We wind and build electric motors and sell them from a catalogue to machine builders and to shops that rebuild machine tools.
They need an AC servo motor with encoder and holding brake for feed axes, run from a drive in a separate cabinet.

1. Output: 0.9 kW at 1,000 rpm, continuous, in still air at 40 °C. Peak torque 26 N m, speed up to 2,000 rpm both ways, and no play between shaft and encoder.
2. Mounting: 130 mm square flange, four 9 mm holes on a 145 mm circle, spigot 110 h7 x 5 mm. Shaft 22 h6, ending 55 mm from the flange face, with a 6 mm key and an M6 end thread.
3. The shaft end must bear 490 N radially.
4. The drive gives 200 V three-phase, 7 A continuous and 20 A peak, and 90 V DC at 0.3 A for the brake. It expects 2,000 lines and eight-pole commutation signals at 5 V.
5. With power off, the shaft holds 12 N m and rocks no more than 1°. The brake must be replaceable with the rotor left in place.
6. The machine's controller reads a second encoder, a standard 35 mm unit: 6 mm shaft, 15 mm pilot, three M3 threads on a 26 mm circle. It must come off without opening the main encoder's room.
7. Customers wire a six-core power cable (1.5 mm² cores) on site with hand tools. Their encoder cable fits a ten-pin, size 18 MIL-DTL-5015 receptacle. Both connect on one side, within 135 mm of the axis.
8. At most 380 mm behind the flange face, and 15 kg, so that one person can fit it.
9. Protection IP44. Frame and power connection must be reliably earthed.
10. 3,000 a year. It is a middle-priced product: cost counts, but after reliability. We lay coils by hand and have no clean room.

## Design

**What the axis asks of the motor**

1. **Load cases.** 900 W at 1,000 rpm is 900 / 104.7 = 8.6 N m, continuous. The second case is 26 N m with 490 N on the shaft end. The third is 12 N m held with no power.

2. **Direct drive.** A 3:1 gearbox would let a 2.9 N m motor do the work. That motor would turn at 6,000 rpm when the shaft turns at 2,000, and the gear's play would lie between shaft and encoder. One shaft carries everything instead.

**Torque from a hand-laid winding**

3. **Stack.** The stator is 110 mm outside, 68 mm in the bore and 90 mm long. Rated torque needs a shear of 8.6 / (2π × 0.034² × 0.09) = 13 kPa at the bore, modest for a motor without a fan. A 60 mm stack would save 30 mm of length, but it needs half as much current again, so each millimetre of winding makes 2.25 times the heat. The length limit has room for 90.

4. **Winding.** Eight poles and 24 slots take 12 coils, one coil side to a slot, which suits laying by hand. Four coils of 31 turns give 124 turns a phase. With an estimated 1.43 mWb a pole this gives 1.46 N m per ampere: 8.6 / 1.46 = 5.9 A rated and 26 / 1.46 = 18 A peak.

5. **Rotor.** Sixteen samarium-cobalt magnets sit on a keyed stack in two rows, 7.5° apart. That is half a slot pitch and works against cogging. Glass tape 0.3 mm thick holds them and leaves a 0.7 mm air gap.

**Getting heat and torque out**

6. **Frame.** A cast frame 190 mm long with 1.5° of draft would vary by 190 × tan 1.5° = 5 mm a side. An extrusion in 6063-T6 has an even wall, and its fins come free. The stack is shrunk into a 109.9 mm seat with 0.1 to 0.245 mm of interference. Aluminium outgrows steel by about 0.00127 mm per kelvin at this diameter, so the loosest fit lets go near 100 °C. A retaining compound over the whole length carries heat and torque beyond that.

7. **Clamping.** Two die-cast brackets close the frame, held by four M6 tie bolts lying between the fins. At 3 N m each bolt pulls about 3 / (0.2 × 0.006) = 2.5 kN. Friction then carries 4 × 2,500 × 0.15 × 0.058 = 87 N m against 26. The low torque is deliberate: an 80 K rise adds about 5.3 kN a bolt, and the sum of 7.8 kN stays under the 11.6 kN proof load of class 8.8.

**A shaft that bears 490 N**

8. **Bearings.** A 6205 in front is located on both rings. A 6204 at the rear floats against a wave washer, so the shaft can grow. Their centres are 218 mm apart and the load hangs 68.5 mm ahead, so the front bearing takes 490 × 286.5 / 218 = 644 N.

9. **Shaft.** C45 steel. The weakest section is the inner end of the output keyway, 38 mm from the load. Counting only an 18.5 mm round of the 22, bending is 30 MPa and torsion at 26 N m is 21 MPa. Tripled for the notch they make √(90² + 3 × 63²) = 141 MPa, and C45 endures about 250.

**Holding with the power off**

10. **Brake.** Eight springs compressed 6.3 mm at 15.7 N/mm press with 790 N. One friction face would hold 0.4 × 790 × 0.0304 = 9.6 N m, which misses 12. A disc gripped on both faces holds 0.4 × 790 × (0.0304 + 0.027) = 18 N m.

11. **Place and gap.** The brake sits between rotor and rear bearing. Behind the bearing it would add some 47 mm of overhang to the encoder's shaft and bring dust beside it. Spacers of 12.2 mm, less a 6 mm disc and a 6 mm armature, leave a gap of 0.2 ± 0.05 mm with no adjuster. At 90 V less 10 %, and hot, the coil gives 525 ampere-turns.

**Two encoders on one tail**

12. **Main encoder.** An open disc and reading head need clean assembly, and a shaft 80 K warmer grows 230 × 12e-6 × 80 = 0.22 mm toward them. A bought, closed hollow-shaft unit has its own bearings, and a flexure takes up the growth.

13. **Second encoder.** A stainless extension carries the main encoder on 8 mm and runs on at 6 mm through a lip seal to a bellows coupling. The seal closes the main encoder's room, so the second unit comes off alone. A hole in the adapter's barrel reaches the coupling's screws.

**Wiring on site**

14. **Terminal box.** The cable hole reaches 32.5 mm above the box's foot, and the connector strip's top stands at 29. A level joint at 27.5 would cut the hole, and one at 42 would leave the strip's top 13 mm below the rim, awkward to wire. A joint sloping at 20° is high at the cable and low at the strip. Bare metal lands pass through both gaskets, so no earth contact depends on rubber. A steel bar squeezes a rubber block round the six cores.

15. **Signal box.** The receptacle stands on a welded sheet box on four posts. The harness has a spare loop, so the box lifts off while connected. Its plug enters through a 10 mm hole and a cast well that is closed toward the brake.

**Making 3,000 a year**

- Laminations: 180 of each kind a motor, 540,000 a year, from progressive dies.
- Brackets, feedback cover, terminal base and cover: die-cast A380. Bearing seats and registers are turned in one chucking.
- Frame: extruded and sawn, with stator seat and front register bored together.
- Shaft: turned, keyways milled, ground between centres.
- Brake: yoke turned, plates laser-cut and ground. The phenolic disc is pressed, then faced, because its thickness sets the gap.
- Adapter, encoder plate and shaft extension: turned from bar.
- Signal box: laser-cut, folded and welded, which needs no die.
- Bought: both encoders, coupling, bearings, seals, magnets, connector strip, receptacle.

**Assembly and service**

1. Weld, insulate and wind the stator. Heat the frame to 150 °C and drop the stack to its shoulder.
2. Fit dowel, terminal base and lead bush, and thread the phase leads out.
3. Build the rotor into the front bracket and guide both into the frame.
4. Test the brake on a mandrel. Thread its leads out and turn it onto its hub by hand.
5. Press on the rear bearing and screw in the extension. Slide on the rear bracket and tighten tie bolts and brake screws.
6. Fit the main encoder and signal box. Hold the rotor with direct current, set the encoder's hub to its signal edge and lock it.
7. Fit cover, adapter, coupling and second encoder. Wire and close the terminal box.

For a new brake, the rear bracket draws off with the bearing left on the shaft. Extension and bearing then come off, and the brake follows whole. The main encoder must be set again.

**Check against the brief**

1. Rated and peak torque: not shown yet. Heating at 40 °C is to be worked out and tested; copper loss is about 3 × 5.9² × 1 Ω = 105 W, and the brake coil adds up to 23 W. Saturation at 18 A must be reckoned too. At 2,000 rpm the winding makes about 176 V of the drive's 200, so torque there is reduced, to be worked out and tested. There is no gear play.
2. Mounting sizes: met as drawn (130, 9 on 145, 110 × 5, 22 × 55, key 6, M6). The h7 and h6 bands must still be set.
3. 490 N: met. The 14 kN front bearing lasts (14,000 / 644)³ = 10,300 million turns.
4. Drive: continuous currents met, at 5.9 A and 0.25 A for the brake; 18 A hangs on saturation. The encoder gives 2,000 lines, but commutation only at power-up; the buyer must confirm that the drive reads it.
5. Holding: 18 N m at a friction of 0.4, to be tested. A dirty lining at 0.21 would hold only 9.5 N m, above rated torque but short of 12. For 12, springs of 1,000 N and a stronger coil must be designed. Rocking is 0.41° at the hub and 0.15° at the armature; tolerances, not set yet, must fit in the 0.44° left. Replacement with the rotor in place: met. With no adjuster, a worn brake is changed whole; at a 0.3 mm gap the coil has an estimated 5 % in hand, so its pull must be worked out and tested.
6. Second encoder: met, with a 15 mm pilot, three M3 on 26 mm and a 6 mm shaft.
7. Connections: met, about 119 mm from the axis at the terminal cover's screws. The rubber block's grip, estimated at 40 N a core, is to be tested.
8. Length 337 mm: met. Mass is estimated at 12 to 13 kg, to be weighed.
9. IP44: to be tested. The weak spots are a cable entry with a membrane instead of a gland, and tape over the coupling's hole. The paper tape must become a rubber plug, and a leaking membrane a gland. Earth path: metal to metal, resistance to be tested.
10. Cost: not costed. Coils are laid by hand and the optics come sealed, as asked.

design.py (build123d, millimetres) builds the pieces and their assembly, and ends with product, the parts list, where each made piece names the folder of its shop programs. Its other words: bodies: what moves as one, the first standing still; joins: how the copies of a body hold; joints: a tree, each at 0 in the pose drawn; after: joints that move first; stops: copies that meet at the end of a range; springs: their two ends; cables: drawn only; order: each copy with the way it comes from, and how far; show: about six seconds of the product at work; stands: false if it is held, hung or bolted down; mounted: what a wall, door or bench holds; yearly: how many are made in a year; spec: the ratings, loads, sizes and flows of such a product; drives: what moves each axis; tools: tool points with their payload; tolerances: datums, sizes and fits that matter, by piece. Part 1 of 3:

FILE: design.py
"""AC servo motor, 130 mm frame: 0.9 kW at 1000 rpm, with holding brake, built-in encoder and a second encoder."""
import math

from build123d import *


# Round pieces are built about their z axis, which points to the rear; the boxes lie at -x, and +y is up.
# Names that end in _AT are stations, measured from the flange face toward the rear.

# General
AXIS_HEIGHT = 65
STOCK = 0.6  # machining stock on the die castings
DRAFT, CORE_DRAFT = 1.5, 2.5
BLEND_R = 0.8  # in the castings; where ribs, lugs and rims meet a wall the die maker's small radius is left out
PILOT_PLAY, REGISTER_PLAY = 0.03, 0.08  # off the diameter of a spigot, and of the large ones between the housing's pieces
LEAD_IN = 0.5
O_RING_CORD, O_RING_GAP, O_RING_ROOM = 1.5, 1.25, 2  # squeezed by a seventh in a counterbore
RING_WALL, RING_GAP, BALL_BEAD = 8.6, 0.1, 1  # inside the ball bearings
PITCH = {2: 0.4, 2.5: 0.45, 3: 0.5, 4: 0.7, 5: 0.8, 6: 1, 8: 1.25}
TAP_DRILL = {2: 1.6, 2.5: 2.05, 3: 2.5, 4: 3.3, 5: 4.2, 6: 5, 8: 6.8}
CLEARANCE = {2: 2.4, 2.5: 2.7, 3: 3.4, 4: 4.5, 5: 5.5, 6: 6.6}
COUNTERSINK = {3: 6.9, 4: 9.4}

# Front bracket: standard 130 flange, 4 x 9 on 145, spigot 110 h7
FLANGE, FLANGE_T, FLANGE_CUT, FLANGE_CORNER_R, FLANGE_DRAFT = 130, 12, 17.5, 4, 1
MOUNT_R, MOUNT_HOLE, SPOT_FACE_D, SPOT_FACE_DEEP = 145 / 2, 9, 20, 1
SPIGOT_D, SPIGOT_L = 110, 5
FRONT_WEB = (2.5, 6.5)
FRONT_HUB_D, FRONT_HUB_END, SEAL_BOSS_D, RIB_T = 60, 28, 50, 3
SEAL, SEAL_AT = (25, 40, 7), -4
FRONT_BEARING, FRONT_BEARING_AT = (25, 52, 15), 6  # 6205
CLIP_RECESS_D, CLIP_RECESS_AT = 42, 3.5
BORE_CLIP_T, BORE_CLIP_GROOVE_D, BORE_CLIP_GROOVE_W = 2, 55, 2.15  # DIN 472
TIE_R, TIE_ANGLE, TIE_BOSS_D = 63.5, 58, 11
TIE_L, TIE_THREAD_L = 212, 24  # tightened to 3 N m, which leaves room for the frame to grow when hot
TOP_PAD_W = 60
POCKET_WALL, POCKET_DEEP, PAD_POCKET_DEEP, MOUNT_BOSS_D, MOUNT_CORE_D, TIE_CORE_D = 3.5, 7, 15, 16, 8.4, 4.6  # the flange is cored from its face

# Frame
FRAME_AT, FRAME_L, FRAME_D = 19, 190, 120
FRAME_BORE, REGISTER_D, REGISTER_L = 108, 111, 6
FIN_T, FIN_PITCH, FINS, FIN_R, SIDE_PAD_W = 2.6, 6, 10, 0.7, 35
CORNER_FIN, GUARD_FIN = (33.5, 61.5), (39.5, 58)  # off the middle, height; the tie bolt lies inside the guard fin
LEAD_HOLE, LEAD_BUSH_L = 14, 15.5
DOWEL, DOWEL_R, DOWEL_PROUD, DOWEL_PRESS = (3, 10), 61, 4, 0.02  # clocks the rear bracket, with brake and encoder, to the stator

# Stator: 24 slots, 12 coils in two tiers
STACK_AT, STACK_L, LAMINATION_T = 48, 90, 0.5
LAMINATIONS = round(STACK_L / LAMINATION_T)
# The stack is coated with a retaining compound for 180 C and drops into a frame of 150 C. The fit centres it and is tight up to 100 C; the compound
# fills the sheets' edges and carries heat and torque beyond that, with 0.02 MPa of shear at 26 N m and under 3 MPa of tension at 110 C.
STATOR_D, STATOR_BORE, SHRINK_FIT = 110, 68, 0.1
STATOR_BAND, STATOR_SEAT_BAND = [0, 0.11], [-0.035, 0]  # both lie on the tight side, so that the shrink fit is never less than drawn
SLOTS, TOOTH_W, SLOT_OPENING, SLOT_CORNER_R = 24, 4.8, 2.2, 1.5
SLOT_NECK, SLOT_SHOULDER, WEDGE_TOP, SLOT_FLOOR = 35, 35.8, 36.8, 47.5  # from the axis
WELD_NOTCH_D, WELD_NOTCHES = 3, 4
LINER_T, LINER_PROUD, WEDGE_PLAY = 0.25, 2.5, 0.05
COILS, COIL_SPAN, SLEEVE_L = 12, 45, 16
LOW_TURN, HIGH_TURN = (48.2, 53.2, 3.5, 12.5), (37, 48, 14, 21)  # end turns: two radii, two heights off the stack
PAPER_WALL_ARC, PAPER_ARC, PAPER_FLANGE = 30, 59, (36.5, 49.3)  # phase paper: two angles, two radii
LACING_T, LACING_ARC, LINK_R, LINK_TIERS = 0.3, 5, 44.5, 2

# Rotor: 8 poles in two rows, half a slot apart
POLES, ROW_SKEW = 8, 7.5
CORE_D, CORE_FLAT_R, CORE_BORE, CORE_KEYWAY = 62, 28, 28.1, (8.1, 17.3)
MAGNET_W, MAGNET_R, MAGNET_PLAY, BAND_T = 20.5, 33, 0.2, 0.3
RING_D, RING_BORE, RING_T, RING_PRESS = 62, 28, 4, 0.05

# Shaft: standard end 22 h6 x 55 with a DIN 6885 key and an M6 centre
SHAFT_D, SHAFT_OUT, SHAFT_END_AT = 22, 55, 240
SHOULDER_AT, SEAL_TRACK_D = -SPIGOT_L - 1, 24.96  # a hub seats here, clear of all that stands; the bearing passes over the seal's track
JOURNAL_PRESS, COLLAR_D, NECK_D, HUB_SEAT_D, HUB_PLAY = 0.01, 32, 27.2, 25, 0.02
OUTPUT_KEY, CORE_KEY, HUB_KEY = (6, 6, 36, 3.5), (8, 7, 90, 4), (8, 7, 20, 4)  # width, height, length, depth in the shaft
OUTPUT_KEY_AT, KEY_PRESS = -35, 0.02  # the output key is tight in its P9 seat
SHAFT_CLIP_T, SHAFT_CLIP_GROOVE_D, SHAFT_CLIP_GROOVE_W = 1.2, 23.9, 1.3  # DIN 471
END_THREAD_L, END_CENTRE_D = 20, 9
TAIL_PILOT_D, TAIL_PILOT_L, TAIL_THREAD_L, TAIL_CENTRE_D = 10, 7, 24, 12

# Rear bracket
REAR_AT, REAR_L, REAR_D = FRAME_AT + FRAME_L, 36, 107
REAR_RING, REAR_STEP, LUG = (122, 4), (113, 8), (12.4, 9.5)  # diameter, length
REAR_WEB_T, REAR_ROOM_R, REAR_HUB_D, REAR_HOLE, LUG_CORE_D = 4, 52, 56, 30, 5.8
REAR_BEARING, REAR_BEARING_AT, WAVE_WASHER = (20, 47, 14), 224.5, (39.2, 46.6, 0.6, 2.2)  # 6204
REAR_EDGE_R, REAR_EDGE_ARC = 2, 300  # the round on its back edge ends behind the signal plate
BOSS_D, YOKE_SCREW_R, YOKE_SCREW_ANGLE = 8.4, 37.5, 60
COVER_SCREW_R, COVER_SCREW_ANGLE, COVER_THREAD_L = 39, 30, 8.5
DOWEL_EAR, DOWEL_HOLE = (8, 6), 3.2  # ear: diameter, length
COVER_SPIGOT_D, COVER_SPIGOT_BORE, COVER_SPIGOT_L = 90, 84, 4
SIGNAL_PAD_HEIGHT, SIGNAL_PAD_FROM, SIGNAL_THREAD_L, GATE_LAND = 59.5, 8, 7, 22
SIGNAL_RIBS = [(-17, 8), (0, 16), (17, 8)]  # height, width
SIGNAL_SCREWS = [(x, y) for x in (228.5, 240) for y, _ in SIGNAL_RIBS[::2]]  # station, height
HARNESS_HOLE, HARNESS_R, HARNESS_AT, HARNESS_GROMMET = 10, 35, 235.5, (10.6, 12)  # the hole passes the harness's plug
WELL, WELL_WALL, HARNESS_CORE_D = (11, 13, 15), 3, 8  # a closed well takes the harness past the brake's room: length, width, depth

# Brake: eight springs of 15.7 N/mm close it with 790 N. The lining's static friction is 0.4 or more, which holds 18 N m; 0.19 would hold the rated torque.
# Its coil gives 525 ampere-turns when hot and 10 % low
YOKE_AT, YOKE_L, YOKE_D, YOKE_BORE, YOKE_PILOT_L, YOKE_THREAD_L = 193, 29, 92, 28, 1.5, 9.5
COIL_GROOVE, COIL_GROOVE_DEEP, COIL_SUNK, COIL_PLAY, WRAP_T = (24, 34), 21, 1, 0.1, 0.3
LEAD_SLOT, LEAD_SLOT_ANGLE, BRAKE_LEAD_AT = (5, 8), 168.75, YOKE_AT + 3.5
BRAKE_GAP, ARMATURE_T, ARMATURE_BORE, END_PLATE_T, END_PLATE_D, END_PLATE_BORE = 0.2, 6, 34, 4.5, 88, 52
DISC_D, DISC_T, DISC_PLAY, DISC_CORNER_R = 70, 6, 0.1, 3
HUB_D, HUB_FLATS, HUB_L, HUB_SQUARE_L, HUB_KEYWAY_TO, HUB_LEAD_IN, HUB_CLEAR = 44, 34, 24, 12, 15.8, 1, 1
SPRING_R, SPACER_ANGLE, SPACER_D, SPACER_BORE, GUIDE_HOLE = 39, 67.5, 7, 4.3, 7.1
SPRINGS, SPRING_D, SPRING_WIRE, SPRING_COILS, SPRING_FREE, SPRING_POCKET = 8, 7, 1.3, 10, 25.5, (7.5, 19)
FACED_BAND, GROUND_BAND = 0.02, 0.01  # plus or minus, on spacers and disc and on the armature, which set the gap
ARMATURE_AT = YOKE_AT - BRAKE_GAP - ARMATURE_T
DISC_AT = ARMATURE_AT - DISC_T
END_PLATE_AT = DISC_AT - END_PLATE_T
HUB_AT = ARMATURE_AT - HUB_CLEAR - HUB_L
SPACER_L, SPRING_FITTED = YOKE_AT - DISC_AT, SPRING_POCKET[1] + BRAKE_GAP

# Built-in encoder: a closed hollow-shaft unit on bearings of its own, with 2000 lines and three commutation tracks
COVER_AT = REAR_AT + REAR_L
STUD_L, STUD_RELIEF_D, STUD_RELIEF_L = 21, 6.2, 3
EXTENSION_COLLAR_D, EXTENSION_COLLAR_L, EXTENSION_FLATS = 15, 5, 13
EXTENSION_SEAT_END, EXTENSION_L, FLAT_L, FLAT_DEEP = 28, 47, 7, 0.5
ENCODER_D, ENCODER_L, ENCODER_NOSE, ENCODER_BORE, ENCODER_HUB_D = 40, 15, (30, 1), 8, 12  # nose: diameter, length
ENCODER_COLLAR, COLLAR_GAP, COLLAR_SCREW_L, COLLAR_SCREW_ANGLES = (16, 4.6), 0.3, 4, (0, 90)
FLEXURE_D, FLEXURE_T, FLEXURE_STEP, FLEXURE_SLIT = 46, 0.3, 1.5, (18, 1.5, 130)  # slit: radius, width, angle
FOOT_R, FOOT_W, FOOT_ARC, FOOT_ANGLE, FOOT_TRIM, FOOT_BOSS_D, FOOT_THREAD_L = 27.5, 8, 44, 90, 12, 8, 6  # the slots trim by 12 degrees each way
SOCKET, SOCKET_R, SOCKET_AT = (6, 10.4, 5.6), 22, 258
PLUG, PLUG_DEEP, PLUG_KEY, PLUG_GRIP = (6.5, 8, 4.4), 4.5, (0.6, 1.2), 0.04
ENCODER_AT = COVER_AT + FLEXURE_STEP + FLEXURE_T
COLLAR_MIDDLE = ENCODER_L + COLLAR_GAP + ENCODER_COLLAR[1] / 2

# Feedback cover, adapter and second encoder
COVER_L, COVER_D = 28, 96
COVER_FLOOR, COVER_HOLE = 5, 40
ADAPTER_AT, ADAPTER_L, ADAPTER_D, ADAPTER_FLANGE_T, ADAPTER_CHAMFER = COVER_AT + COVER_L, 31, 95, 4, 1.5
BARREL_D, ADAPTER_SCREW_R, ACCESS_HOLE, ACCESS_ANGLE = 56, 40, 15, 135
BARREL_BORE, ADAPTER_PILOT_L, PLATE_PILOT_L, PLATE_THREAD_L = 34, 4.5, 2, 5
REAR_SEAL, ADAPTER_WEB_END, ADAPTER_HOLE = (6, 16, 7), 4, 12  # the encoder's room ends at this seal
PLATE_AT, PLATE_T, PLATE_SCREW_R = ADAPTER_AT + ADAPTER_L, 3, 22
SECOND_AT, SECOND_D, SECOND_L, SECOND_FLANGE = PLATE_AT + PLATE_T, 35, 30, (34, 4)
SECOND_SHAFT_D, SECOND_SHAFT_L, SECOND_PILOT, SECOND_SCREW_R = 6, 15, (15, 2), 13
SECOND_LEAD_ANGLE, SECOND_LEAD_AT, SECOND_GLAND = 232, 331, (6.4, 3)  # gland: diameter, length
RIM_SCREW, RIM_SCREW_ANGLE, RIM_SCREW_PROUD = (2, 3), 120, 1
COUPLING_AT, COUPLING_D, COUPLING_L, COUPLING_HUB_L, COUPLING_SCREWS = 289, 16, 18, 6, 11
TAPE_T, TAPE_FROM, TAPE_ROUND = 0.15, -50, 250

# Terminal box: x along the motor, y up, z away from the frame; base and cover part on a slant
TERMINAL_AT, TERMINAL_HEIGHT, TERMINAL_CORNER_R, TERMINAL_DRAFT = 174, 49, 4, 2
TERMINAL_FOOT, TERMINAL_FACE, TERMINAL_EDGE_R = (62, 81), (66, 86), 4
TERMINAL_WALL, TERMINAL_FLOOR, ROOM_CORNER_R, ROOM_EDGE_R = 2.5, 3, 6, 1.5
SPLIT_HEIGHT, SPLIT_ANGLE, RIM_W, RIM_T = 27.5, 20, 69, 2.5
EAR_D, EAR_PITCH, BASE_EAR_L, BASE_EAR_T, COVER_EAR_T, NOTCH_D = 10, (60, 90), 13, 5, 4, 14
LOWER_EAR_T, LOWER_THREAD_L = 14, 8.2  # the base's lower ears run down to its foot, and their threads are blind
GASKET_GAP, GASKET_T, GASKET_WINDOW = 1.5, 1.8, (59, 82, 8)  # nitrile of 50 Shore, squeezed a sixth when the cover seats on its lands at 1.2 N m
# Bare lands pass through both gaskets, so that base and cover are screwed down metal to metal and no earth contact depends on rubber
FOOT_LAND_D, FOOT_LAND_HOLE, EARTH_SPOT = 8, 9, (10, 0.5)  # spot face: diameter, depth
COVER_LAND, COVER_LAND_HOLE = (7.3, 6), 7.4  # land: root, top
PAD_GAP, PAD_GASKET_T, PAD_GASKET, PAD_WINDOW = 1, 1.2, (57, 58), 18
GROMMET, GROMMET_HEIGHT = (19, 25, 31, 2), 20  # bore, hole, flange diameter, flange thickness
GROMMET_BARB, MEMBRANE_T = 28, 1.5
BASE_SCREW_PITCH, BASE_THREAD_L = (42, 26), 7.5
STRIP_Y, STRIP_POST_X, STRIP_POST_D, STRIP_HEIGHT, STRIP_THREAD_L = -6, 12, 5.5, 16, 7
EARTH_POST, EARTH_POST_D, EARTH_HEIGHT, EARTH_THREAD_L = (19, -28), 9, 12, 7.5
# The cord clamp's bar squeezes a block of nitrile, 70 Shore, by a seventh; each core has its own hole in it, and is held with about 40 N
CLAMP_Y, CLAMP_PITCH, CLAMP_GAP, CLAMP_BAR = 26.5, 22, 9, (30, 8, 3.04)
CLAMP_POST_D, CLAMP_BED_W, CLAMP_THREAD_L = 6.5, 4, 8
GRIP, GRIP_FLANGE, CORE_PITCH = (14.5, 10.5, 9), (20, 14, 1.5), 3.8
POLE_COUNT, POLE_PITCH, STRIP_W, STRIP_H, WIRE_HEIGHT, BLOCK_H = 5, 8, 16.5, 13, 3.4, 6.4

# Signal box
SIGNAL_AT, SIGNAL_W, SIGNAL_H, SIDE_TOP, FLAP_L = 242, 42, 104, 42, 11
SHEET_T, BEND_R, FOLD_GAP = 1.52, 1, 0.1
SIGNAL_PLATE_W, SIGNAL_PLATE_TOP, SIGNAL_PLATE_T = 48, 44, 3.04
SIGNAL_GAP, SIGNAL_GASKET_T = 1.4, 2  # the posts set the gap, and the walls press 30 % into the foam
SIGNAL_GASKET_W, SIGNAL_WINDOW, POST_HOLE = 46, (37, 56), 9
POSTS, POST_L, POST_THREAD_L = [(x, y) for x in (-15, 15) for y in (-44, 36)], 35, 11
SIGNAL_DEPTH = POST_L + SHEET_T - SIGNAL_GAP
TOP_W = SIGNAL_W - 2 * (SHEET_T + FOLD_GAP)
# MIL-DTL-5015 box receptacle, shell size 18: thread 1 1/8-18, flange 34.9, holes 27 apart, rear barrel 25.4
RECEPTACLE_FLANGE, RECEPTACLE_FLANGE_T, RECEPTACLE_HOLES, RECEPTACLE_D, RECEPTACLE_L = 34.9, 4, 27, 28.6, 21
RECEPTACLE_Z, RECEPTACLE_CUTOUT, RECEPTACLE_BARREL, RECEPTACLE_BACK, RECEPTACLE_BLEND_R = 18.4, 26, 25.4, 9, 1.5
RECEPTACLE_GAP, RECEPTACLE_GASKET_T, RECEPTACLE_SCREW_HOLE = 0.65, 0.8, 3.05
NUT_PLATE, NUT_PLATE_T = 32, 3.04

# Cables outside, as they lie: station, y, height over the axis
CABLE_D, WRAP_D, GREEN_D, SECOND_LEAD_D = 13, 16, 2.5, 4
CABLE_RUN = [(182, -81, 56), (180, -47, 76), (172, -10, 82), (136, 45, 74), (142, 94, 57), (183, 133, 33), (250, 138, 5), (310, 123, -16), (340, 82, -13),
             (333, 40, 19), (298, 21, 52), (245, 24, 71), (189, 40, 82), (135, 63, 87), (82, 87, 73), (61, 118, 24), (49, 144, -27), (16, 185, -58)]
GREEN_RUNS = [[(177, -48, 81), (164, -11, 89), (137, 47, 82), (149, 87, 64), (189, 126, 32), (250, 131, -4), (309, 123, -24), (342, 93, -23), (349, 82, -10),
               (330, 51, 23), (296, 29, 51), (246, 32, 70), (192, 48, 82), (138, 71, 88), (79, 92, 79), (55, 122, 28), (41, 146, -21), (6, 183, -62)],
              [(184, -47, 72), (177, -6, 77), (143, 46, 69.5), (151, 97, 59), (180, 126, 43), (250, 130, 0), (306, 116, -16), (331, 79, -11), (325, 44, 18),
               (294, 27, 48), (245, 31, 67), (191, 47, 78), (138, 71, 84), (82, 95, 77), (57, 124, 29), (44, 149, -19), (5, 188, -57)]]
SECOND_RUN = [(332, -23, -21), (334, -34, -15), (336, -36, -3), (340, -27, 13), (344, -11, 23), (347, 15, 21), (347, 43, 16), (335, 72, 14), (298, 98, 2),
              (240, 118, -28), (170, 135, -62)]
TIE_POINTS, BUNDLE_D, WRAP_TIE = (3, 7), 17, 15
CORE_WIRE_D, PHASE_LEAD_D, BRAKE_LEAD_D, LINK_D, HARNESS_D = 2.7, 2, 1.5, 1.2, 3.5
# The power cable's six cores pass the grommet in two rows: three phases, two for the brake, earth
CORES = [(CORE_PITCH * column, CORE_PITCH / 2 * row) for column, row in ((-1, 1), (-1, -1), (0, 1), (0, -1), (1, -1), (1, 1))]

SPLIT = Plane(origin=(0, 0, SPLIT_HEIGHT), x_dir=(1, 0, 0), z_dir=(0, -math.sin(math.radians(SPLIT_ANGLE)), math.cos(math.radians(SPLIT_ANGLE))))
UP = (Align.CENTER, Align.CENTER, Align.MIN)
DOWN = (Align.CENTER, Align.CENTER, Align.MAX)


def lean(height, angle=DRAFT):
    return height * math.tan(math.radians(angle))


def polar(radius, angle):
    return radius * math.cos(math.radians(angle)), radius * math.sin(math.radians(angle))


def outline(points, plane=Plane.XY):
    """A sketch through the points; a third number rounds that corner."""
    with BuildSketch(plane) as sketch:
        with BuildLine():
            Polyline(*[p[:2] for p in points], close=True)
        make_face()
        for x, y, radius in (p for p in points if len(p) == 3):
            fillet(sketch.vertices().sort_by_distance((x, y, 0))[0], radius)
    return sketch.sketch


def section(points):
    """The half section of a round piece, as (radius, z)."""
    return outline(points, Plane.XZ)


def inside(profile):
    """All that lies between a bored profile and the axis."""
    return section([(0, profile[0][1]), *profile, (0, profile[-1][1])])


def outside(profile):
    """All that lies beyond a turned profile."""
    return section([(FLANGE, profile[0][1]), *profile, (FLANGE, profile[-1][1])])


def drill_depth(size, thread_length):
    """To the point of the tap drill."""
    return round(thread_length + 2 * PITCH[size] + 0.3 * TAP_DRILL[size], 1)


def tapped_hole(size, thread_length):
    """A blind tapped hole, down from z = 0."""
    core, point = TAP_DRILL[size] / 2, drill_depth(size, thread_length)
    with BuildPart() as hole:
        revolve(section([(0, 0), (size / 2, 0), (size / 2, -thread_length), (core, -thread_length), (core, lean(core, 31) - point), (0, -point)]), Axis.Z)
    return hole.part


def make_tube(outer, bore, length):
    with BuildPart() as tube:
        Cylinder(outer / 2, length, align=UP)
        Hole(bore / 2)
    return tube.part


def make_bush(outer, bore, length, edge=LEAD_IN):
    with BuildPart() as bush:
        Cylinder(outer / 2, length, align=UP)
        Hole(bore / 2)
        chamfer(bush.edges().filter_by(GeomType.CIRCLE), edge)
    return bush.part


# ---------------------------------------------------------------- Housing

FRONT_CLIP_AT = FRONT_BEARING_AT + FRONT_BEARING[2]
BRACKET_SPIGOT_R = (REGISTER_D - REGISTER_PLAY) / 2
FRONT_BORE = [
    (FRONT_BEARING[1] / 2 + 1, FRONT_HUB_END), (FRONT_BEARING[1] / 2, FRONT_HUB_END - 1), (FRONT_BEARING[1] / 2, FRONT_BEARING_AT),
    (CLIP_RECESS_D / 2, FRONT_BEARING_AT), (CLIP_RECESS_D / 2, CLIP_RECESS_AT), (SEAL[1] / 2, CLIP_RECESS_AT), (SEAL[1] / 2, SEAL_AT)]
SEAL_LEAD_IN = [(SEAL[1] / 2 + 0.4, SEAL_AT), (SEAL[1] / 2, SEAL_AT + 1)]
FRONT_REGISTER = [(BRACKET_SPIGOT_R - 0.6, FRAME_AT + REGISTER_L), (BRACKET_SPIGOT_R, FRAME_AT + REGISTER_L - 1), (BRACKET_SPIGOT_R, FRAME_AT)]
FRONT_SPIGOT = [((SPIGOT_D - PILOT_PLAY) / 2 - LEAD_IN, -SPIGOT_L), ((SPIGOT_D - PILOT_PLAY) / 2, LEAD_IN - SPIGOT_L), ((SPIGOT_D - PILOT_PLAY) / 2, 0)]


def flange_corners(inset=0):
    half, cut = FLANGE / 2 - inset, FLANGE / 2 - FLANGE_CUT - lean(inset, 22.5)
    return [(half, cut), (cut, half), (-cut, half), (-half, cut), (-half, -cut), (-cut, -half), (cut, -half), (half, -cut)]


def front_cores():
    """The steel that keeps the flange's walls even: pockets round the spigot, deeper under the pads, and a pin in each boss."""
    parting, ring = Plane.XY.offset(-STOCK), SPIGOT_D / 2 + 1.7
    with BuildPart() as cores:
        with BuildSketch(Plane.XY.offset(POCKET_DEEP)) as pockets:
            add(outline(flange_corners(POCKET_WALL)))
            Circle(ring, mode=Mode.SUBTRACT)
            with PolarLocations(MOUNT_R + 5, 4, 45):
                SlotCenterToCenter(10, MOUNT_BOSS_D, mode=Mode.SUBTRACT)
            with PolarLocations(TIE_R, 4, TIE_ANGLE):
                SlotCenterToCenter(20, TIE_BOSS_D - 2, mode=Mode.SUBTRACT)
            fillet(pockets.vertices(), 1.2)
        extrude(amount=-POCKET_DEEP - STOCK, taper=-CORE_DRAFT)
        with BuildSketch(Plane.XY.offset(POCKET_DEEP)) as pockets:
            Rectangle(FLANGE - 2 * POCKET_WALL - 0.4, SIDE_PAD_W - 8)
            Rectangle(TOP_PAD_W - 10, FLANGE - 2 * POCKET_WALL - 0.4)
            Circle(ring + 0.2, mode=Mode.SUBTRACT)
            fillet(pockets.vertices(), 1.2)
        extrude(amount=PAD_POCKET_DEEP - POCKET_DEEP, taper=CORE_DRAFT)
        for radius, angle, diameter, length in ((MOUNT_R, 45, MOUNT_CORE_D, FLANGE_T), (TIE_R, TIE_ANGLE, TIE_CORE_D, PAD_POCKET_DEEP)):
            with BuildSketch(parting):
                with PolarLocations(radius, 4, angle):
                    Circle(diameter / 2)
            extrude(amount=length + STOCK, taper=DRAFT)
    return cores.part


def front_casting():
    web_front, web_back = FRONT_WEB
    collar_end, register_end = FRAME_AT + STOCK, FRAME_AT + REGISTER_L
    seal, seat, recess = SEAL[1] / 2 - STOCK, FRONT_BEARING[1] / 2 - STOCK, CLIP_RECESS_D / 2 - STOCK
    spigot, register, dish, room = SPIGOT_D / 2 + STOCK, REGISTER_D / 2 + STOCK, SPIGOT_D / 2 - 4.5, REGISTER_D / 2 - 2.7
    with BuildPart() as casting:
        parting = Plane.XY.offset(-STOCK)
        extrude(outline([(*c, FLANGE_CORNER_R) for c in flange_corners()], parting), FLANGE_T + STOCK, dir=(0, 0, 1), taper=FLANGE_DRAFT)
        for size in ((FLANGE, SIDE_PAD_W), (TOP_PAD_W, FLANGE)):  # pads that run on into the frame's sides
            with BuildSketch(parting):
                Rectangle(*size)
            extrude(amount=collar_end + STOCK, taper=FLANGE_DRAFT)
        with BuildSketch(Plane.XY.offset(FLANGE_T)):  # bosses for the tie bolts
            with PolarLocations(TIE_R - 2, 4, TIE_ANGLE):
                SlotCenterToCenter(4, TIE_BOSS_D)
        extrude(amount=collar_end - FLANGE_T, taper=DRAFT)
        Cylinder(register + 1, 4 * FRAME_AT, mode=Mode.SUBTRACT)
        revolve(section([  # spigot, web, bearing hub and collar
            (seal, SEAL_AT), (SEAL_BOSS_D / 2 - 0.3, SEAL_AT, 1), (SEAL_BOSS_D / 2, web_front, 1.5), (dish - 0.5, web_front, 1.5), (dish, -SPIGOT_L),
            (spigot, -SPIGOT_L), (spigot + 0.2, -STOCK), (FRAME_D / 2 + 0.4, -STOCK), (FRAME_D / 2, collar_end), (register + 0.2, collar_end),
            (register, register_end), (room, register_end), (room - 0.6, web_back, 2), (FRONT_HUB_D / 2 + 0.8, web_back, 2), (FRONT_HUB_D / 2, FRONT_HUB_END),
            (seat + 0.2, FRONT_HUB_END), (seat - 0.6, FRONT_BEARING_AT + STOCK), (recess, FRONT_BEARING_AT + STOCK), (recess - 0.2, CLIP_RECESS_AT + STOCK),
            (seal - 0.5, CLIP_RECESS_AT + STOCK)]), Axis.Z)
        with BuildSketch(Plane.XY.offset(web_back)):  # ribs inside
            with PolarLocations((FRONT_HUB_D / 2 + room) / 2, 8, 22.5):
                Rectangle(room - FRONT_HUB_D / 2 + 3, RIB_T + 0.5)
        extrude(amount=10, taper=CORE_DRAFT)
        with BuildSketch(Plane.XY.offset(web_front)):  # ribs in the dished face
            with PolarLocations((SEAL_BOSS_D / 2 + dish) / 2, 4, 45):
                Rectangle(dish - SEAL_BOSS_D / 2 + 3, RIB_T + 0.5)
        extrude(amount=-5, taper=CORE_DRAFT)
        add(front_cores(), mode=Mode.SUBTRACT)
    return casting.part


def make_front_bracket():
    with BuildPart() as bracket:
        add(front_casting())
        revolve(inside(FRONT_BORE), Axis.Z, mode=Mode.SUBTRACT)
        revolve(inside(SEAL_LEAD_IN), Axis.Z, mode=Mode.SUBTRACT)
        revolve(outside(FRONT_REGISTER), Axis.Z, mode=Mode.SUBTRACT)
        revolve(outside(FRONT_SPIGOT), Axis.Z, mode=Mode.SUBTRACT)
        with Locations((0, 0, FRONT_CLIP_AT)):
            Cylinder(BORE_CLIP_GROOVE_D / 2, BORE_CLIP_GROOVE_W, align=UP, mode=Mode.SUBTRACT)
        with Locations((0, 0, FLANGE_T)):
            with PolarLocations(MOUNT_R, 4, 45):
                CounterBoreHole(MOUNT_HOLE / 2, SPOT_FACE_D / 2, SPOT_FACE_DEEP, FRAME_AT)
        with PolarLocations(TIE_R, 4, TIE_ANGLE):
            Hole(6 / 2, FRAME_AT + 1)  # M6
    return bracket.part


def frame_profile():
    """The extruded section: fins above and below, a pad on each side, a channel for each tie bolt."""
    outer_fin = FIN_PITCH * (FINS - 1) / 2
    with BuildSketch() as profile:
        Circle(FRAME_D / 2)
        Rectangle(FLANGE, SIDE_PAD_W)
        with GridLocations(FIN_PITCH, 1, FINS, 1):
            Rectangle(FIN_T, FLANGE)
        with GridLocations(1, 2 * outer_fin, 1, 2):
            Rectangle(FLANGE, FIN_T)
        with PolarLocations(0, 4):
            for off, height in (CORNER_FIN, (-GUARD_FIN[0], GUARD_FIN[1])):
                with Locations((height, off)):
                    Rectangle(height, FIN_T, align=(Align.MAX, Align.CENTER))
        fillet(profile.vertices(), FIN_R)
        Circle(FRAME_BORE / 2, mode=Mode.SUBTRACT)
    return profile.sketch


def register_bore(diameter, depth):
    """A spigot's bore with the counterbore for its O-ring, from the mouth at z = 0 inward."""
    r = diameter / 2
    return [(r + O_RING_GAP + 0.3, 0), (r + O_RING_GAP, 0.5), (r + O_RING_GAP, O_RING_ROOM), (r, O_RING_ROOM), (r, depth)]


STATOR_SEAT_R, STATOR_STOP = (STATOR_D - SHRINK_FIT) / 2, STACK_AT + STACK_L - FRAME_AT
FRAME_FRONT_BORE = [*register_bore(REGISTER_D, REGISTER_L + 0.5), (STATOR_SEAT_R, REGISTER_L + 2), (STATOR_SEAT_R, STATOR_STOP)]
FRAME_REAR_BORE = [(r, FRAME_L - z) for r, z in register_bore(REGISTER_D, REGISTER_L + 0.5)]
FRAME_PAD = Plane(origin=(-FLANGE / 2, 0, TERMINAL_AT - FRAME_AT), x_dir=(0, 0, 1), z_dir=(-1, 0, 0))
DOWEL_SEAT_R, DOWEL_SEAT_L = (DOWEL[0] - DOWEL_PRESS) / 2, DOWEL[1] - DOWEL_PROUD + 1.5


def make_frame():
    with BuildPart() as frame:
        extrude(frame_profile(), FRAME_L)
        revolve(inside(FRAME_FRONT_BORE), Axis.Z, mode=Mode.SUBTRACT)
        revolve(inside(FRAME_REAR_BORE), Axis.Z, mode=Mode.SUBTRACT)
        with Locations(FRAME_PAD):  # the way out for the leads, and the terminal box's screws
            Hole(LEAD_HOLE / 2, 20)
            with GridLocations(*BASE_SCREW_PITCH, 2, 2):
                add(tapped_hole(4, BASE_THREAD_L), mode=Mode.SUBTRACT)
        with Locations((DOWEL_R, 0, FRAME_L - DOWEL_SEAT_L)):  # drilled and reamed for the dowel
            Cylinder(DOWEL_SEAT_R, DOWEL_SEAT_L, align=UP, mode=Mode.SUBTRACT)
            Cone(0, DOWEL_SEAT_R, lean(DOWEL_SEAT_R, 31), align=DOWN, mode=Mode.SUBTRACT)
    return frame.part


BRAKE_SEAT = YOKE_AT + YOKE_L - REAR_AT
REAR_FLOOR = REAR_BEARING_AT + REAR_BEARING[2] + WAVE_WASHER[3] - REAR_AT
COVER_SPIGOT_R, COVER_SPIGOT_END = (COVER_SPIGOT_D - REGISTER_PLAY) / 2, REAR_L + COVER_SPIGOT_L
REAR_REGISTER = [(BRACKET_SPIGOT_R - 0.6, -REGISTER_L), (BRACKET_SPIGOT_R, 1 - REGISTER_L), (BRACKET_SPIGOT_R, 0)]
REAR_BORE = [(YOKE_D / 2, BRAKE_SEAT - 2), (YOKE_D / 2, BRAKE_SEAT), (REAR_BEARING[1] / 2 + LEAD_IN, BRAKE_SEAT),
             (REAR_BEARING[1] / 2, BRAKE_SEAT + LEAD_IN), (REAR_BEARING[1] / 2, REAR_FLOOR)]
REAR_COVER_SEAT = [(COVER_SPIGOT_R - LEAD_IN, COVER_SPIGOT_END), (COVER_SPIGOT_R, COVER_SPIGOT_END - 0.8), (COVER_SPIGOT_R, REAR_L)]
REAR_ENCODER_SEAT = [(COVER_SPIGOT_BORE / 2, COVER_SPIGOT_END), (COVER_SPIGOT_BORE / 2, REAR_L), (REAR_HOLE / 2 + LEAD_IN, REAR_L),
                     (REAR_HOLE / 2, REAR_L - LEAD_IN), (REAR_HOLE / 2, REAR_FLOOR)]
SIGNAL_PAD = Plane(origin=(-SIGNAL_PAD_HEIGHT, 0, -REAR_AT), x_dir=(0, 0, 1), z_dir=(-1, 0, 0))


def lug_cores():
    with BuildPart() as cores:
        with BuildSketch(Plane.XY.offset(-STOCK)):
            with PolarLocations(TIE_R, 4, TIE_ANGLE):
                Circle(LUG_CORE_D / 2)
        extrude(amount=LUG[1] + STOCK, taper=DRAFT)
    return cores.part


def well_core():
    """Stands in the die's rear half, so that the well opens only to the encoder's room."""
    with BuildPart() as core:
        with BuildSketch(Plane.XY.offset(REAR_L + STOCK)):
            with Locations((-HARNESS_R, 0)):
                RectangleRounded(*WELL[:2], 3)
        extrude(amount=-WELL[2] - STOCK, taper=CORE_DRAFT)
        fillet(core.faces().sort_by(Axis.Z)[0].edges(), 1)
    return core.part


def harness_core():
    """A slide that cores the way from the well out through the signal box's pad."""
    with BuildPart() as core:
        with BuildSketch(SIGNAL_PAD.offset(HARNESS_R + WELL[0] / 4 - SIGNAL_PAD_HEIGHT)):
            with Locations((HARNESS_AT, 0)):
                Circle(HARNESS_CORE_D / 2)
        extrude(amount=FLANGE / 2, taper=-2)
    return core.part


def rear_casting():
    (ring, ring_l), (step, step_l), (lug, lug_l) = REAR_RING, REAR_STEP, LUG
    web, back, room, edge = REAR_L - REAR_WEB_T, REAR_L + STOCK, REAR_ROOM_R, REAR_D / 2 - 0.2
    register, spigot, seat, hole = REGISTER_D / 2 + STOCK, COVER_SPIGOT_D / 2 + STOCK, REAR_BEARING[1] / 2 - STOCK, REAR_HOLE / 2 - STOCK
    with BuildPart() as casting:
        parting = Plane.XY.offset(-STOCK)
        with BuildSketch(parting):  # lugs for the tie bolts
            with PolarLocations(TIE_R - 2, 4, TIE_ANGLE):
                SlotCenterToCenter(4, lug)
        extrude(amount=lug_l + STOCK, taper=DRAFT)
        with BuildSketch(parting):  # an ear for the dowel
            with Locations((DOWEL_R - 3, 0)):
                SlotCenterToCenter(6, DOWEL_EAR[0])
        extrude(amount=DOWEL_EAR[1] + STOCK, taper=DRAFT)
        with BuildSketch(parting):  # three ribs make the pad for the signal box
            for y, width in SIGNAL_RIBS:
                with Locations((-SIGNAL_PAD_HEIGHT / 2, y)):
                    RectangleRounded(SIGNAL_PAD_HEIGHT + 2, width + 1, 1.5)
        extrude(amount=back + STOCK, taper=1)
        Cylinder(room + 0.6, 4 * REAR_L, mode=Mode.SUBTRACT)
        revolve(section([  # the cup round the brake, with the bearing hub
            (room, -REGISTER_L), (register, -REGISTER_L), (register + 0.2, -STOCK), (ring / 2 + 0.1, -STOCK), (ring / 2 - 0.1, ring_l, 1),
            (step / 2 + 0.1, ring_l, 1), (step / 2 - 0.1, step_l, 1), (REAR_D / 2 + 0.5, step_l, 1), (edge, back), (spigot + 0.2, back),
            (spigot, COVER_SPIGOT_END), (COVER_SPIGOT_BORE / 2 - STOCK, COVER_SPIGOT_END), (COVER_SPIGOT_BORE / 2 - STOCK - 0.3, back), (hole - 0.4, back),
            (hole, REAR_FLOOR - STOCK), (seat - 0.5, REAR_FLOOR - STOCK), (seat + 0.2, BRAKE_SEAT - STOCK), (REAR_HUB_D / 2 - 0.4, BRAKE_SEAT - STOCK),
            (REAR_HUB_D / 2 + 0.4, web, 2), (room - 1.1, web, 2)]), Axis.Z)
        floor = Plane.XY.offset(web)
        bosses = ((YOKE_SCREW_R, YOKE_SCREW_ANGLE, BRAKE_SEAT - STOCK), (COVER_SCREW_R, COVER_SCREW_ANGLE, REAR_L - drill_depth(4, COVER_THREAD_L) - 2))
        for radius, angle, end in bosses:  # ribbed bosses for brake and cover
            with BuildSketch(floor):
                with PolarLocations(room + 0.6, 4, angle):
                    Rectangle(room + 2.6 - REAR_HUB_D / 2, RIB_T + 1, align=(Align.MAX, Align.CENTER))
            extrude(amount=end + 3.6 - web, taper=2)
            with BuildSketch(floor):
                with PolarLocations(radius, 4, angle):
                    Circle(BOSS_D / 2 + 0.3)
            extrude(amount=end - web, taper=2)
        with BuildSketch(floor):  # bosses for the encoder's feet
            with PolarLocations(FOOT_R, 2, FOOT_ANGLE):
                Circle(FOOT_BOSS_D / 2)
        extrude(amount=-6, taper=CORE_DRAFT)
        with BuildSketch(floor):  # the walls of the harness's well
            with Locations((-room, 0)):
                Rectangle(room + 3 - REAR_HUB_D / 2, WELL[1] + 2 * WELL_WALL, align=(Align.MIN, Align.CENTER))
        extrude(amount=REAR_WEB_T - WELL[2] - WELL_WALL, taper=2)
        corner = [(edge - 4, back), (edge, back, REAR_EDGE_R), (edge + 0.15, back - 4), (edge + 1, back - 4), (edge + 1, back + 1), (edge - 4, back + 1)]
        revolve(outline(corner, Plane.XZ.rotated((0, 0, -REAR_EDGE_ARC / 2))), Axis.Z, REAR_EDGE_ARC, mode=Mode.SUBTRACT)
        with BuildSketch(parting):  # a flat land for the gate, underneath
            with Locations((0, -ring / 2 - 0.1)):
                Rectangle(GATE_LAND, 4, align=(Align.CENTER, Align.MIN))
        extrude(amount=ring_l, taper=DRAFT)
        add([lug_cores(), well_core(), harness_core()], mode=Mode.SUBTRACT)
    return casting.part


def make_rear_bracket():
    with BuildPart() as bracket:
        add(rear_casting())
        revolve(outside(REAR_REGISTER), Axis.Z, mode=Mode.SUBTRACT)
        revolve(inside(REAR_BORE), Axis.Z, mode=Mode.SUBTRACT)
        revolve(outside(REAR_COVER_SEAT), Axis.Z, mode=Mode.SUBTRACT)
        revolve(inside(REAR_ENCODER_SEAT), Axis.Z, mode=Mode.SUBTRACT)
        with PolarLocations(TIE_R, 4, TIE_ANGLE):
            Hole(CLEARANCE[6] / 2, LUG[1] + 1)
        with Locations((DOWEL_R, 0)):
            Hole(DOWEL_HOLE / 2, DOWEL_EAR[1] + 1)
        with Locations((0, 0, REAR_L)):
            with PolarLocations(YOKE_SCREW_R, 4, YOKE_SCREW_ANGLE):
                Hole(CLEARANCE[4] / 2, REAR_L - BRAKE_SEAT + 1)
            with PolarLocations(COVER_SCREW_R, 4, COVER_SCREW_ANGLE):
                add(tapped_hole(4, COVER_THREAD_L), mode=Mode.SUBTRACT)
            with PolarLocations(FOOT_R, 2, FOOT_ANGLE):
                add(tapped_hole(3, FOOT_THREAD_L), mode=Mode.SUBTRACT)
        with Locations(SIGNAL_PAD):
            with Locations((REAR_AT + SIGNAL_PAD_FROM, 0)):
                Box(REAR_L, REAR_D, 5, align=(Align.MIN, Align.CENTER, Align.MIN), mode=Mode.SUBTRACT)
            with Locations((HARNESS_AT, 0)):
                Hole(HARNESS_HOLE / 2, SIGNAL_PAD_HEIGHT - HARNESS_R)
            with Locations(*SIGNAL_SCREWS):
                add(tapped_hole(4, SIGNAL_THREAD_L), mode=Mode.SUBTRACT)
    return bracket.part


COVER_BORE = register_bore(COVER_SPIGOT_D, COVER_SPIGOT_L + 0.5)
COVER_EDGE = [(COVER_D / 2 - 0.3, 0), (COVER_D / 2 + 1.5, 1.8)]
COVER_BACK_EDGE = [(COVER_D / 2 - 0.7, COVER_L), (COVER_D / 2, COVER_L - 0.7)]
COVER_PILOT_BORE = [(r, COVER_L - z) for r, z in register_bore(COVER_HOLE, COVER_FLOOR)]


def cover_casting():
    room, hole, floor = COVER_SPIGOT_D / 2 - STOCK, COVER_HOLE / 2 - STOCK, COVER_L - COVER_FLOOR
    with BuildPart() as casting:
        revolve(section([(room, -STOCK), (COVER_D / 2 + 0.3, -STOCK), (COVER_D / 2 - 0.3, COVER_L + STOCK), (hole - 0.4, COVER_L + STOCK),
                         (hole, floor), (room - 0.8, floor, 1.5)]), Axis.Z)
    return casting.part


def make_feedback_cover():
    with BuildPart() as cover:
        add(cover_casting())
        Cylinder(COVER_D, COVER_L, align=UP, mode=Mode.INTERSECT)
        revolve(outside(COVER_EDGE), Axis.Z, mode=Mode.SUBTRACT)
        revolve(outside(COVER_BACK_EDGE), Axis.Z, mode=Mode.SUBTRACT)
        revolve(inside(COVER_BORE), Axis.Z, mode=Mode.SUBTRACT)
        revolve(inside(COVER_PILOT_BORE), Axis.Z, mode=Mode.SUBTRACT)
        with Locations((0, 0, COVER_L)):
            with PolarLocations(COVER_SCREW_R, 4, COVER_SCREW_ANGLE):  # its own screws lie under the adapter
                CounterSinkHole(CLEARANCE[4] / 2, COUNTERSINK[4] / 2, COVER_FLOOR + 2, 90)
            with PolarLocations(ADAPTER_SCREW_R, 4, 45):
                Hole(3 / 2, COVER_FLOOR + 2)  # M3; two long screws in these threads jack the cover off its O-ring
    return cover.part


TIE_HEAD, TIE_SOCKET = (10, 6), (5, 3.3)  # head and key of an ISO 4762 M6


def make_tie_bolt():
    """Longer than the standard series, with a rolled M6 thread."""
    head, height = TIE_HEAD
    with BuildPart() as bolt:
        revolve(section([(0, -TIE_L), (2.4, -TIE_L), (3, 1 - TIE_L), (3, 0), (head / 2, 0, 0.2), (head / 2, height, 0.5), (0, height)]), Axis.Z)
        with BuildSketch(Plane.XY.offset(height)):
            RegularPolygon(TIE_SOCKET[0] / 2, 6, major_radius=False)
        extrude(amount=-TIE_SOCKET[1], mode=Mode.SUBTRACT)
    return bolt.part


# ---------------------------------------------------------------- Stator

def slot_side(x, inset=0):
    """Half the slot's width at x, between parallel teeth."""
    return lean(x, 180 / SLOTS) - (TOOTH_W / 2 + inset) / math.cos(math.pi / SLOTS)


def both_sides(points):
    return [(x, -y, *r) for x, y, *r in points] + points[::-1]


def slot_corner(inset):
    return SLOT_FLOOR - inset, slot_side(SLOT_FLOOR - inset, inset), SLOT_CORNER_R - inset


def slot_body(inset):
    return both_sides([(WEDGE_TOP, slot_side(WEDGE_TOP, inset)), slot_corner(inset)])


def slot_shoulder(inset):
    """The slant under a tooth's tip, from the slot's mouth to its side."""
    slope = (SLOT_SHOULDER - SLOT_NECK) / (slot_side(SLOT_SHOULDER) - SLOT_OPENING / 2)
    neck = SLOT_NECK + inset * math.hypot(1, slope)
    side = (neck + slope * (slot_side(0, inset) - SLOT_OPENING / 2)) / (1 - lean(slope, 180 / SLOTS))
    return [(neck, SLOT_OPENING / 2), (side, slot_side(side, inset))]


SLOT = both_sides([(STATOR_BORE / 2 - 1, SLOT_OPENING / 2), (SLOT_NECK, SLOT_OPENING / 2), (SLOT_SHOULDER, slot_side(SLOT_SHOULDER)),
                   (SLOT_FLOOR, slot_side(SLOT_FLOOR), SLOT_CORNER_R)])
WEDGE = both_sides([*slot_shoulder(LINER_T + WEDGE_PLAY), (WEDGE_TOP, slot_side(WEDGE_TOP, LINER_T + WEDGE_PLAY))])
SLOT_ANGLES = [(k + 0.5) * 360 / SLOTS for k in range(SLOTS)]


def make_stator_lamination():
    with BuildPart() as lamination:
        with BuildSketch():
            Circle(STATOR_D / 2)
            Circle(STATOR_BORE / 2, mode=Mode.SUBTRACT)
            with PolarLocations(0, SLOTS, SLOT_ANGLES[0]):
                add(outline(SLOT), mode=Mode.SUBTRACT)
            with PolarLocations(STATOR_D / 2, WELD_NOTCHES, 45):  # grooves for the stack's weld beads
                Circle(WELD_NOTCH_D / 2, mode=Mode.SUBTRACT)
        extrude(amount=LAMINATION_T)
    return lamination.part


def make_slot_liner():
    """A U, open toward the bore: the wire is laid in through the slot's mouth, and the wedge closes it. Its edges lap round the wedge."""
    with BuildPart() as liner:
        with BuildSketch():
            for inset, mode in ((0, Mode.ADD), (LINER_T, Mode.SUBTRACT)):
                add(outline(both_sides([*slot_shoulder(inset), slot_corner(inset)])), mode=mode)
            Rectangle(2 * WEDGE_TOP, SLOT_OPENING, mode=Mode.SUBTRACT)
        extrude(amount=STACK_L + 2 * LINER_PROUD)
    return liner.part


def make_slot_wedge():
    with BuildPart() as wedge:
        extrude(outline(WEDGE), STACK_L + 2 * LINER_PROUD, dir=(0, 0, 1))
    return wedge.part


def make_stator_coil():
    """One end turn is bent outward and low, the other passes high over its neighbours."""
    low, high = (-STACK_L / 2 - LOW_TURN[3], -STACK_L / 2 - LOW_TURN[2]), (STACK_L / 2 + HIGH_TURN[2], STACK_L / 2 + HIGH_TURN[3])
    with BuildPart() as coil:
        with BuildSketch(Plane.XY.offset(low[0] + 1)):
            with Locations(Rot(0, 0, -COIL_SPAN / 2), Rot(0, 0, COIL_SPAN / 2)):
                add(outline(slot_body(LINER_T)))
        extrude(amount=high[1] - low[0] - 2)
        with Locations(Rot(0, 0, -COIL_SPAN / 2), Rot(0, 0, COIL_SPAN / 2)):
            with Locations((LOW_TURN[0], 0, sum(low) / 2)):
                Box(6, 6, low[1] - low[0] - 2.5)
        for (inner, outer), (start, end) in ((LOW_TURN[:2], low), (HIGH_TURN[:2], high)):
            with BuildSketch(Plane.XZ.rotated((0, 0, -COIL_SPAN / 2 - 5))):
                with Locations(((inner + outer) / 2, (start + end) / 2)):
                    RectangleRounded(outer - inner, end - start, 2)
            revolve(axis=Axis.Z, revolution_arc=COIL_SPAN + 10)
    return coil.part


def make_phase_paper():
    """Parts a low end turn from the other phases: its wall stands behind their legs, and its flange lies under their high turns."""
    radius, top = LOW_TURN[0], LOW_TURN[3]
    flange = [(PAPER_FLANGE[0], top), (PAPER_FLANGE[1], top), (PAPER_FLANGE[1], top + LINER_T), (PAPER_FLANGE[0], top + LINER_T)]
    wall = [(radius - LINER_T, 0), (radius, 0), (radius, top), (radius - LINER_T, top)]
    window = [(0, 0), (radius - LINER_T, 0), (radius - LINER_T, top + 1), (0, top + 1)]
    with BuildPart() as paper:
        for corners, arc, mode in ((flange, PAPER_ARC, Mode.ADD), (wall, PAPER_WALL_ARC, Mode.ADD), (window, PAPER_WALL_ARC, Mode.SUBTRACT)):
            revolve(outline(corners, Plane.XZ.rotated((0, 0, -arc / 2))), Axis.Z, arc, mode=mode)
    return paper.part


def make_lacing(tiers=0):
    """Tape round a high end turn and the tiers of links that lie on it."""
    inner, outer, low, high = HIGH_TURN
    hump = [(LINK_R + side * LINK_D, high + tiers * LINK_D, 1) for side in (1, -1) if tiers]
    bundle = outline([(inner, low, 2), (outer, low, 2), (outer, high, 2), *hump, (inner, high, 2)])
    with BuildPart() as lacing:
        with BuildSketch(Plane.XZ.rotated((0, 0, -LACING_ARC / 2))):
            offset(bundle, LACING_T)
            add(bundle, mode=Mode.SUBTRACT)
        revolve(axis=Axis.Z, revolution_arc=LACING_ARC)
    return lacing.part

# ---------------------------------------------------------------- Rotor

RING_AT = (STACK_AT - RING_T, STACK_AT + STACK_L)
CLIP_GROOVES_AT = (FRONT_BEARING_AT - SHAFT_CLIP_GROOVE_W, HUB_AT + HUB_L)
SHAFT_STEPS = [  # diameter, from, to
    (SHAFT_D, -SHAFT_OUT, SHOULDER_AT), (SEAL_TRACK_D, SHOULDER_AT, CLIP_GROOVES_AT[0]),
    (FRONT_BEARING[0] + JOURNAL_PRESS, CLIP_GROOVES_AT[0], FRONT_CLIP_AT), (COLLAR_D, FRONT_CLIP_AT, RING_AT[0]),
    (RING_BORE + RING_PRESS, RING_AT[0], RING_AT[1] + RING_T + 1), (NECK_D, RING_AT[1] + RING_T + 1, HUB_AT),
    (HUB_SEAT_D - HUB_PLAY, HUB_AT, REAR_BEARING_AT), (REAR_BEARING[0] + JOURNAL_PRESS, REAR_BEARING_AT, SHAFT_END_AT)]
STEP_LEAD_INS = (LEAD_IN, 0.3, 0, LEAD_IN, 0.2, 0.2, LEAD_IN, LEAD_IN)
COLLAR_STEP, GROUND_STEPS = 3, (0, 1, 2, 4, 6, 7)  # ground: shaft end, the seal's track, both journals, the seats of core and hub
KEYWAYS = [(OUTPUT_KEY, OUTPUT_KEY_AT, SHAFT_D), (CORE_KEY, STACK_AT + STACK_L / 2, RING_BORE), (HUB_KEY, HUB_AT + HUB_L / 2, HUB_SEAT_D)]


def shaft_profile(grinding_stock=0):
    """Each step has a lead-in on the end that faces away from the collar."""
    points = []
    for k, ((d, start, end), lead_in) in enumerate(zip(SHAFT_STEPS, STEP_LEAD_INS)):
        stock = grinding_stock * (k in GROUND_STEPS)
        r, lead = d / 2 + stock, lead_in + stock
        points += [(r - lead, start), (r, start + lead)] if lead_in and k <= COLLAR_STEP else [(r, start)]
        points += [(r, end - lead), (r - lead, end)] if k >= COLLAR_STEP else [(r, end)]
    return points


def make_shaft():
    with BuildPart() as shaft:
        revolve(inside(shaft_profile()), Axis.Z)
        for start in CLIP_GROOVES_AT:
            revolve(outside([(SHAFT_CLIP_GROOVE_D / 2, start), (SHAFT_CLIP_GROOVE_D / 2, start + SHAFT_CLIP_GROOVE_W)]), Axis.Z, mode=Mode.SUBTRACT)
        for (width, _, length, depth), middle, diameter in KEYWAYS:
            with BuildSketch(Plane(origin=(0, diameter / 2 - depth, middle), x_dir=(0, 0, 1), z_dir=(0, 1, 0))):
                SlotOverall(length, width)
            extrude(amount=depth + 1, mode=Mode.SUBTRACT)
        with Locations(Location((0, 0, -SHAFT_OUT), (180, 0, 0))):
            add(tapped_hole(6, END_THREAD_L), mode=Mode.SUBTRACT)
            Cone(0, END_CENTRE_D / 2, lean(END_CENTRE_D / 2, 60), align=DOWN, mode=Mode.SUBTRACT)
        with Locations((0, 0, SHAFT_END_AT)):
            add(tapped_hole(8, TAIL_THREAD_L), mode=Mode.SUBTRACT)
            Hole(TAIL_PILOT_D / 2, TAIL_PILOT_L)
            Cone(0, TAIL_CENTRE_D / 2, lean(TAIL_CENTRE_D / 2, 60), align=DOWN, mode=Mode.SUBTRACT)
    return shaft.part


def make_rotor_lamination():
    """The poles stand off the keyway by half the skew, so that the second row is the same piece turned over."""
    with BuildPart() as lamination:
        with BuildSketch():
            Circle(CORE_D / 2)
            with PolarLocations(CORE_FLAT_R, POLES, ROW_SKEW / 2):
                Rectangle(5, MAGNET_W + MAGNET_PLAY, align=(Align.MIN, Align.CENTER), mode=Mode.SUBTRACT)
            Circle(CORE_BORE / 2, mode=Mode.SUBTRACT)
            Rectangle(*CORE_KEYWAY, align=(Align.CENTER, Align.MIN), mode=Mode.SUBTRACT)
        extrude(amount=LAMINATION_T)
    return lamination.part


def make_magnet():
    with BuildPart() as magnet:
        with BuildSketch():
            Circle(MAGNET_R)
            with Locations((CORE_FLAT_R, 0)):
                Rectangle(MAGNET_R, MAGNET_W, align=(Align.MIN, Align.CENTER), mode=Mode.INTERSECT)
        extrude(amount=STACK_L / 2)
    return magnet.part


def make_balance_ring():
    return make_bush(RING_D, RING_BORE, RING_T)


# ---------------------------------------------------------------- Brake

YOKE_PILOT_R = (REAR_BEARING[1] - PILOT_PLAY) / 2
YOKE_BACK = [(YOKE_PILOT_R - LEAD_IN, YOKE_L + YOKE_PILOT_L), (YOKE_PILOT_R, YOKE_L + YOKE_PILOT_L - LEAD_IN), (YOKE_PILOT_R, YOKE_L),
             (YOKE_D / 2 - 1, YOKE_L), (YOKE_D / 2, YOKE_L - 1)]


def make_brake_yoke():
    with BuildPart() as yoke:
        revolve(inside([*YOKE_BACK, (YOKE_D / 2, LEAD_IN), (YOKE_D / 2 - LEAD_IN, 0)]), Axis.Z)
        Hole(YOKE_BORE / 2)
        with BuildSketch():
            Circle(COIL_GROOVE[1])
            Circle(COIL_GROOVE[0], mode=Mode.SUBTRACT)
        extrude(amount=COIL_GROOVE_DEEP, mode=Mode.SUBTRACT)
        with PolarLocations(SPRING_R, 1, LEAD_SLOT_ANGLE):
            Box(20, *LEAD_SLOT, align=UP, mode=Mode.SUBTRACT)
        with PolarLocations(SPRING_R, SPRINGS):
            Hole(SPRING_POCKET[0] / 2, SPRING_POCKET[1])
        with PolarLocations(SPRING_R, 4, SPACER_ANGLE):
            with Locations(Rot(180, 0, 0)):
                add(tapped_hole(4, YOKE_THREAD_L), mode=Mode.SUBTRACT)
        with Locations((0, 0, YOKE_L)):  # screwed on from behind, so that the brake goes in and comes out whole
            with PolarLocations(YOKE_SCREW_R, 4, YOKE_SCREW_ANGLE):
                add(tapped_hole(4, YOKE_THREAD_L), mode=Mode.SUBTRACT)
    return yoke.part


def make_brake_coil(inset=WRAP_T):
    """Built from the pole face."""
    inner, outer = COIL_GROOVE[0] + COIL_PLAY + inset, COIL_GROOVE[1] - COIL_PLAY - inset
    with BuildPart() as coil:
        with BuildSketch(Plane.XY.offset(COIL_SUNK + inset)):
            Circle(outer)
            Circle(inner, mode=Mode.SUBTRACT)
        extrude(amount=COIL_GROOVE_DEEP - COIL_SUNK - 2 * inset)
    return coil.part


def make_coil_wrap():
    """Tape all round the coil keeps the wire off the yoke."""
    with BuildPart() as wrap:
        add(make_brake_coil(0))
        add(make_brake_coil(), mode=Mode.SUBTRACT)
        with Locations((*polar(COIL_GROOVE[1], LEAD_SLOT_ANGLE), BRAKE_LEAD_AT - YOKE_AT)):  # the leads leave here
            Box(2, LEAD_SLOT[0] - 1, BRAKE_LEAD_D + 0.5, rotation=(0, 0, LEAD_SLOT_ANGLE), mode=Mode.SUBTRACT)
    return wrap.part


def ring_profile(outer, bore):
    with BuildSketch() as profile:
        Circle(outer / 2)
        Circle(bore / 2, mode=Mode.SUBTRACT)
    return profile.sketch


def make_armature():
    with BuildPart() as armature:
        extrude(ring_profile(YOKE_D, ARMATURE_BORE), ARMATURE_T)
        with PolarLocations(SPRING_R, 4, SPACER_ANGLE):  # reamed: it slides on the spacers, which take the braking torque
            Hole(GUIDE_HOLE / 2)
    return armature.part


def make_brake_end_plate():
    with BuildPart() as plate:
        extrude(ring_profile(END_PLATE_D, END_PLATE_BORE), END_PLATE_T)
        with PolarLocations(SPRING_R, 4, SPACER_ANGLE):
            Hole(CLEARANCE[4] / 2)
    return plate.part


def make_friction_disc(stock=0):
    """With stock it is the pressing, before it is faced and its square is milled. The lead-in looks toward the hub."""
    side = HUB_FLATS + DISC_PLAY - 2 * stock
    with BuildPart() as disc:
        with BuildSketch():
            Circle(DISC_D / 2)
        extrude(amount=DISC_T + stock, taper=DRAFT)
        for start, taper in ((0, -1 if stock else 0), (DISC_T - LEAD_IN - stock, -45)):
            with BuildSketch(Plane.XY.offset(start)):
                RectangleRounded(side, side, DISC_CORNER_R - stock, rotation=45)
            extrude(amount=DISC_T + stock - start, taper=taper, mode=Mode.SUBTRACT)
    return disc.part
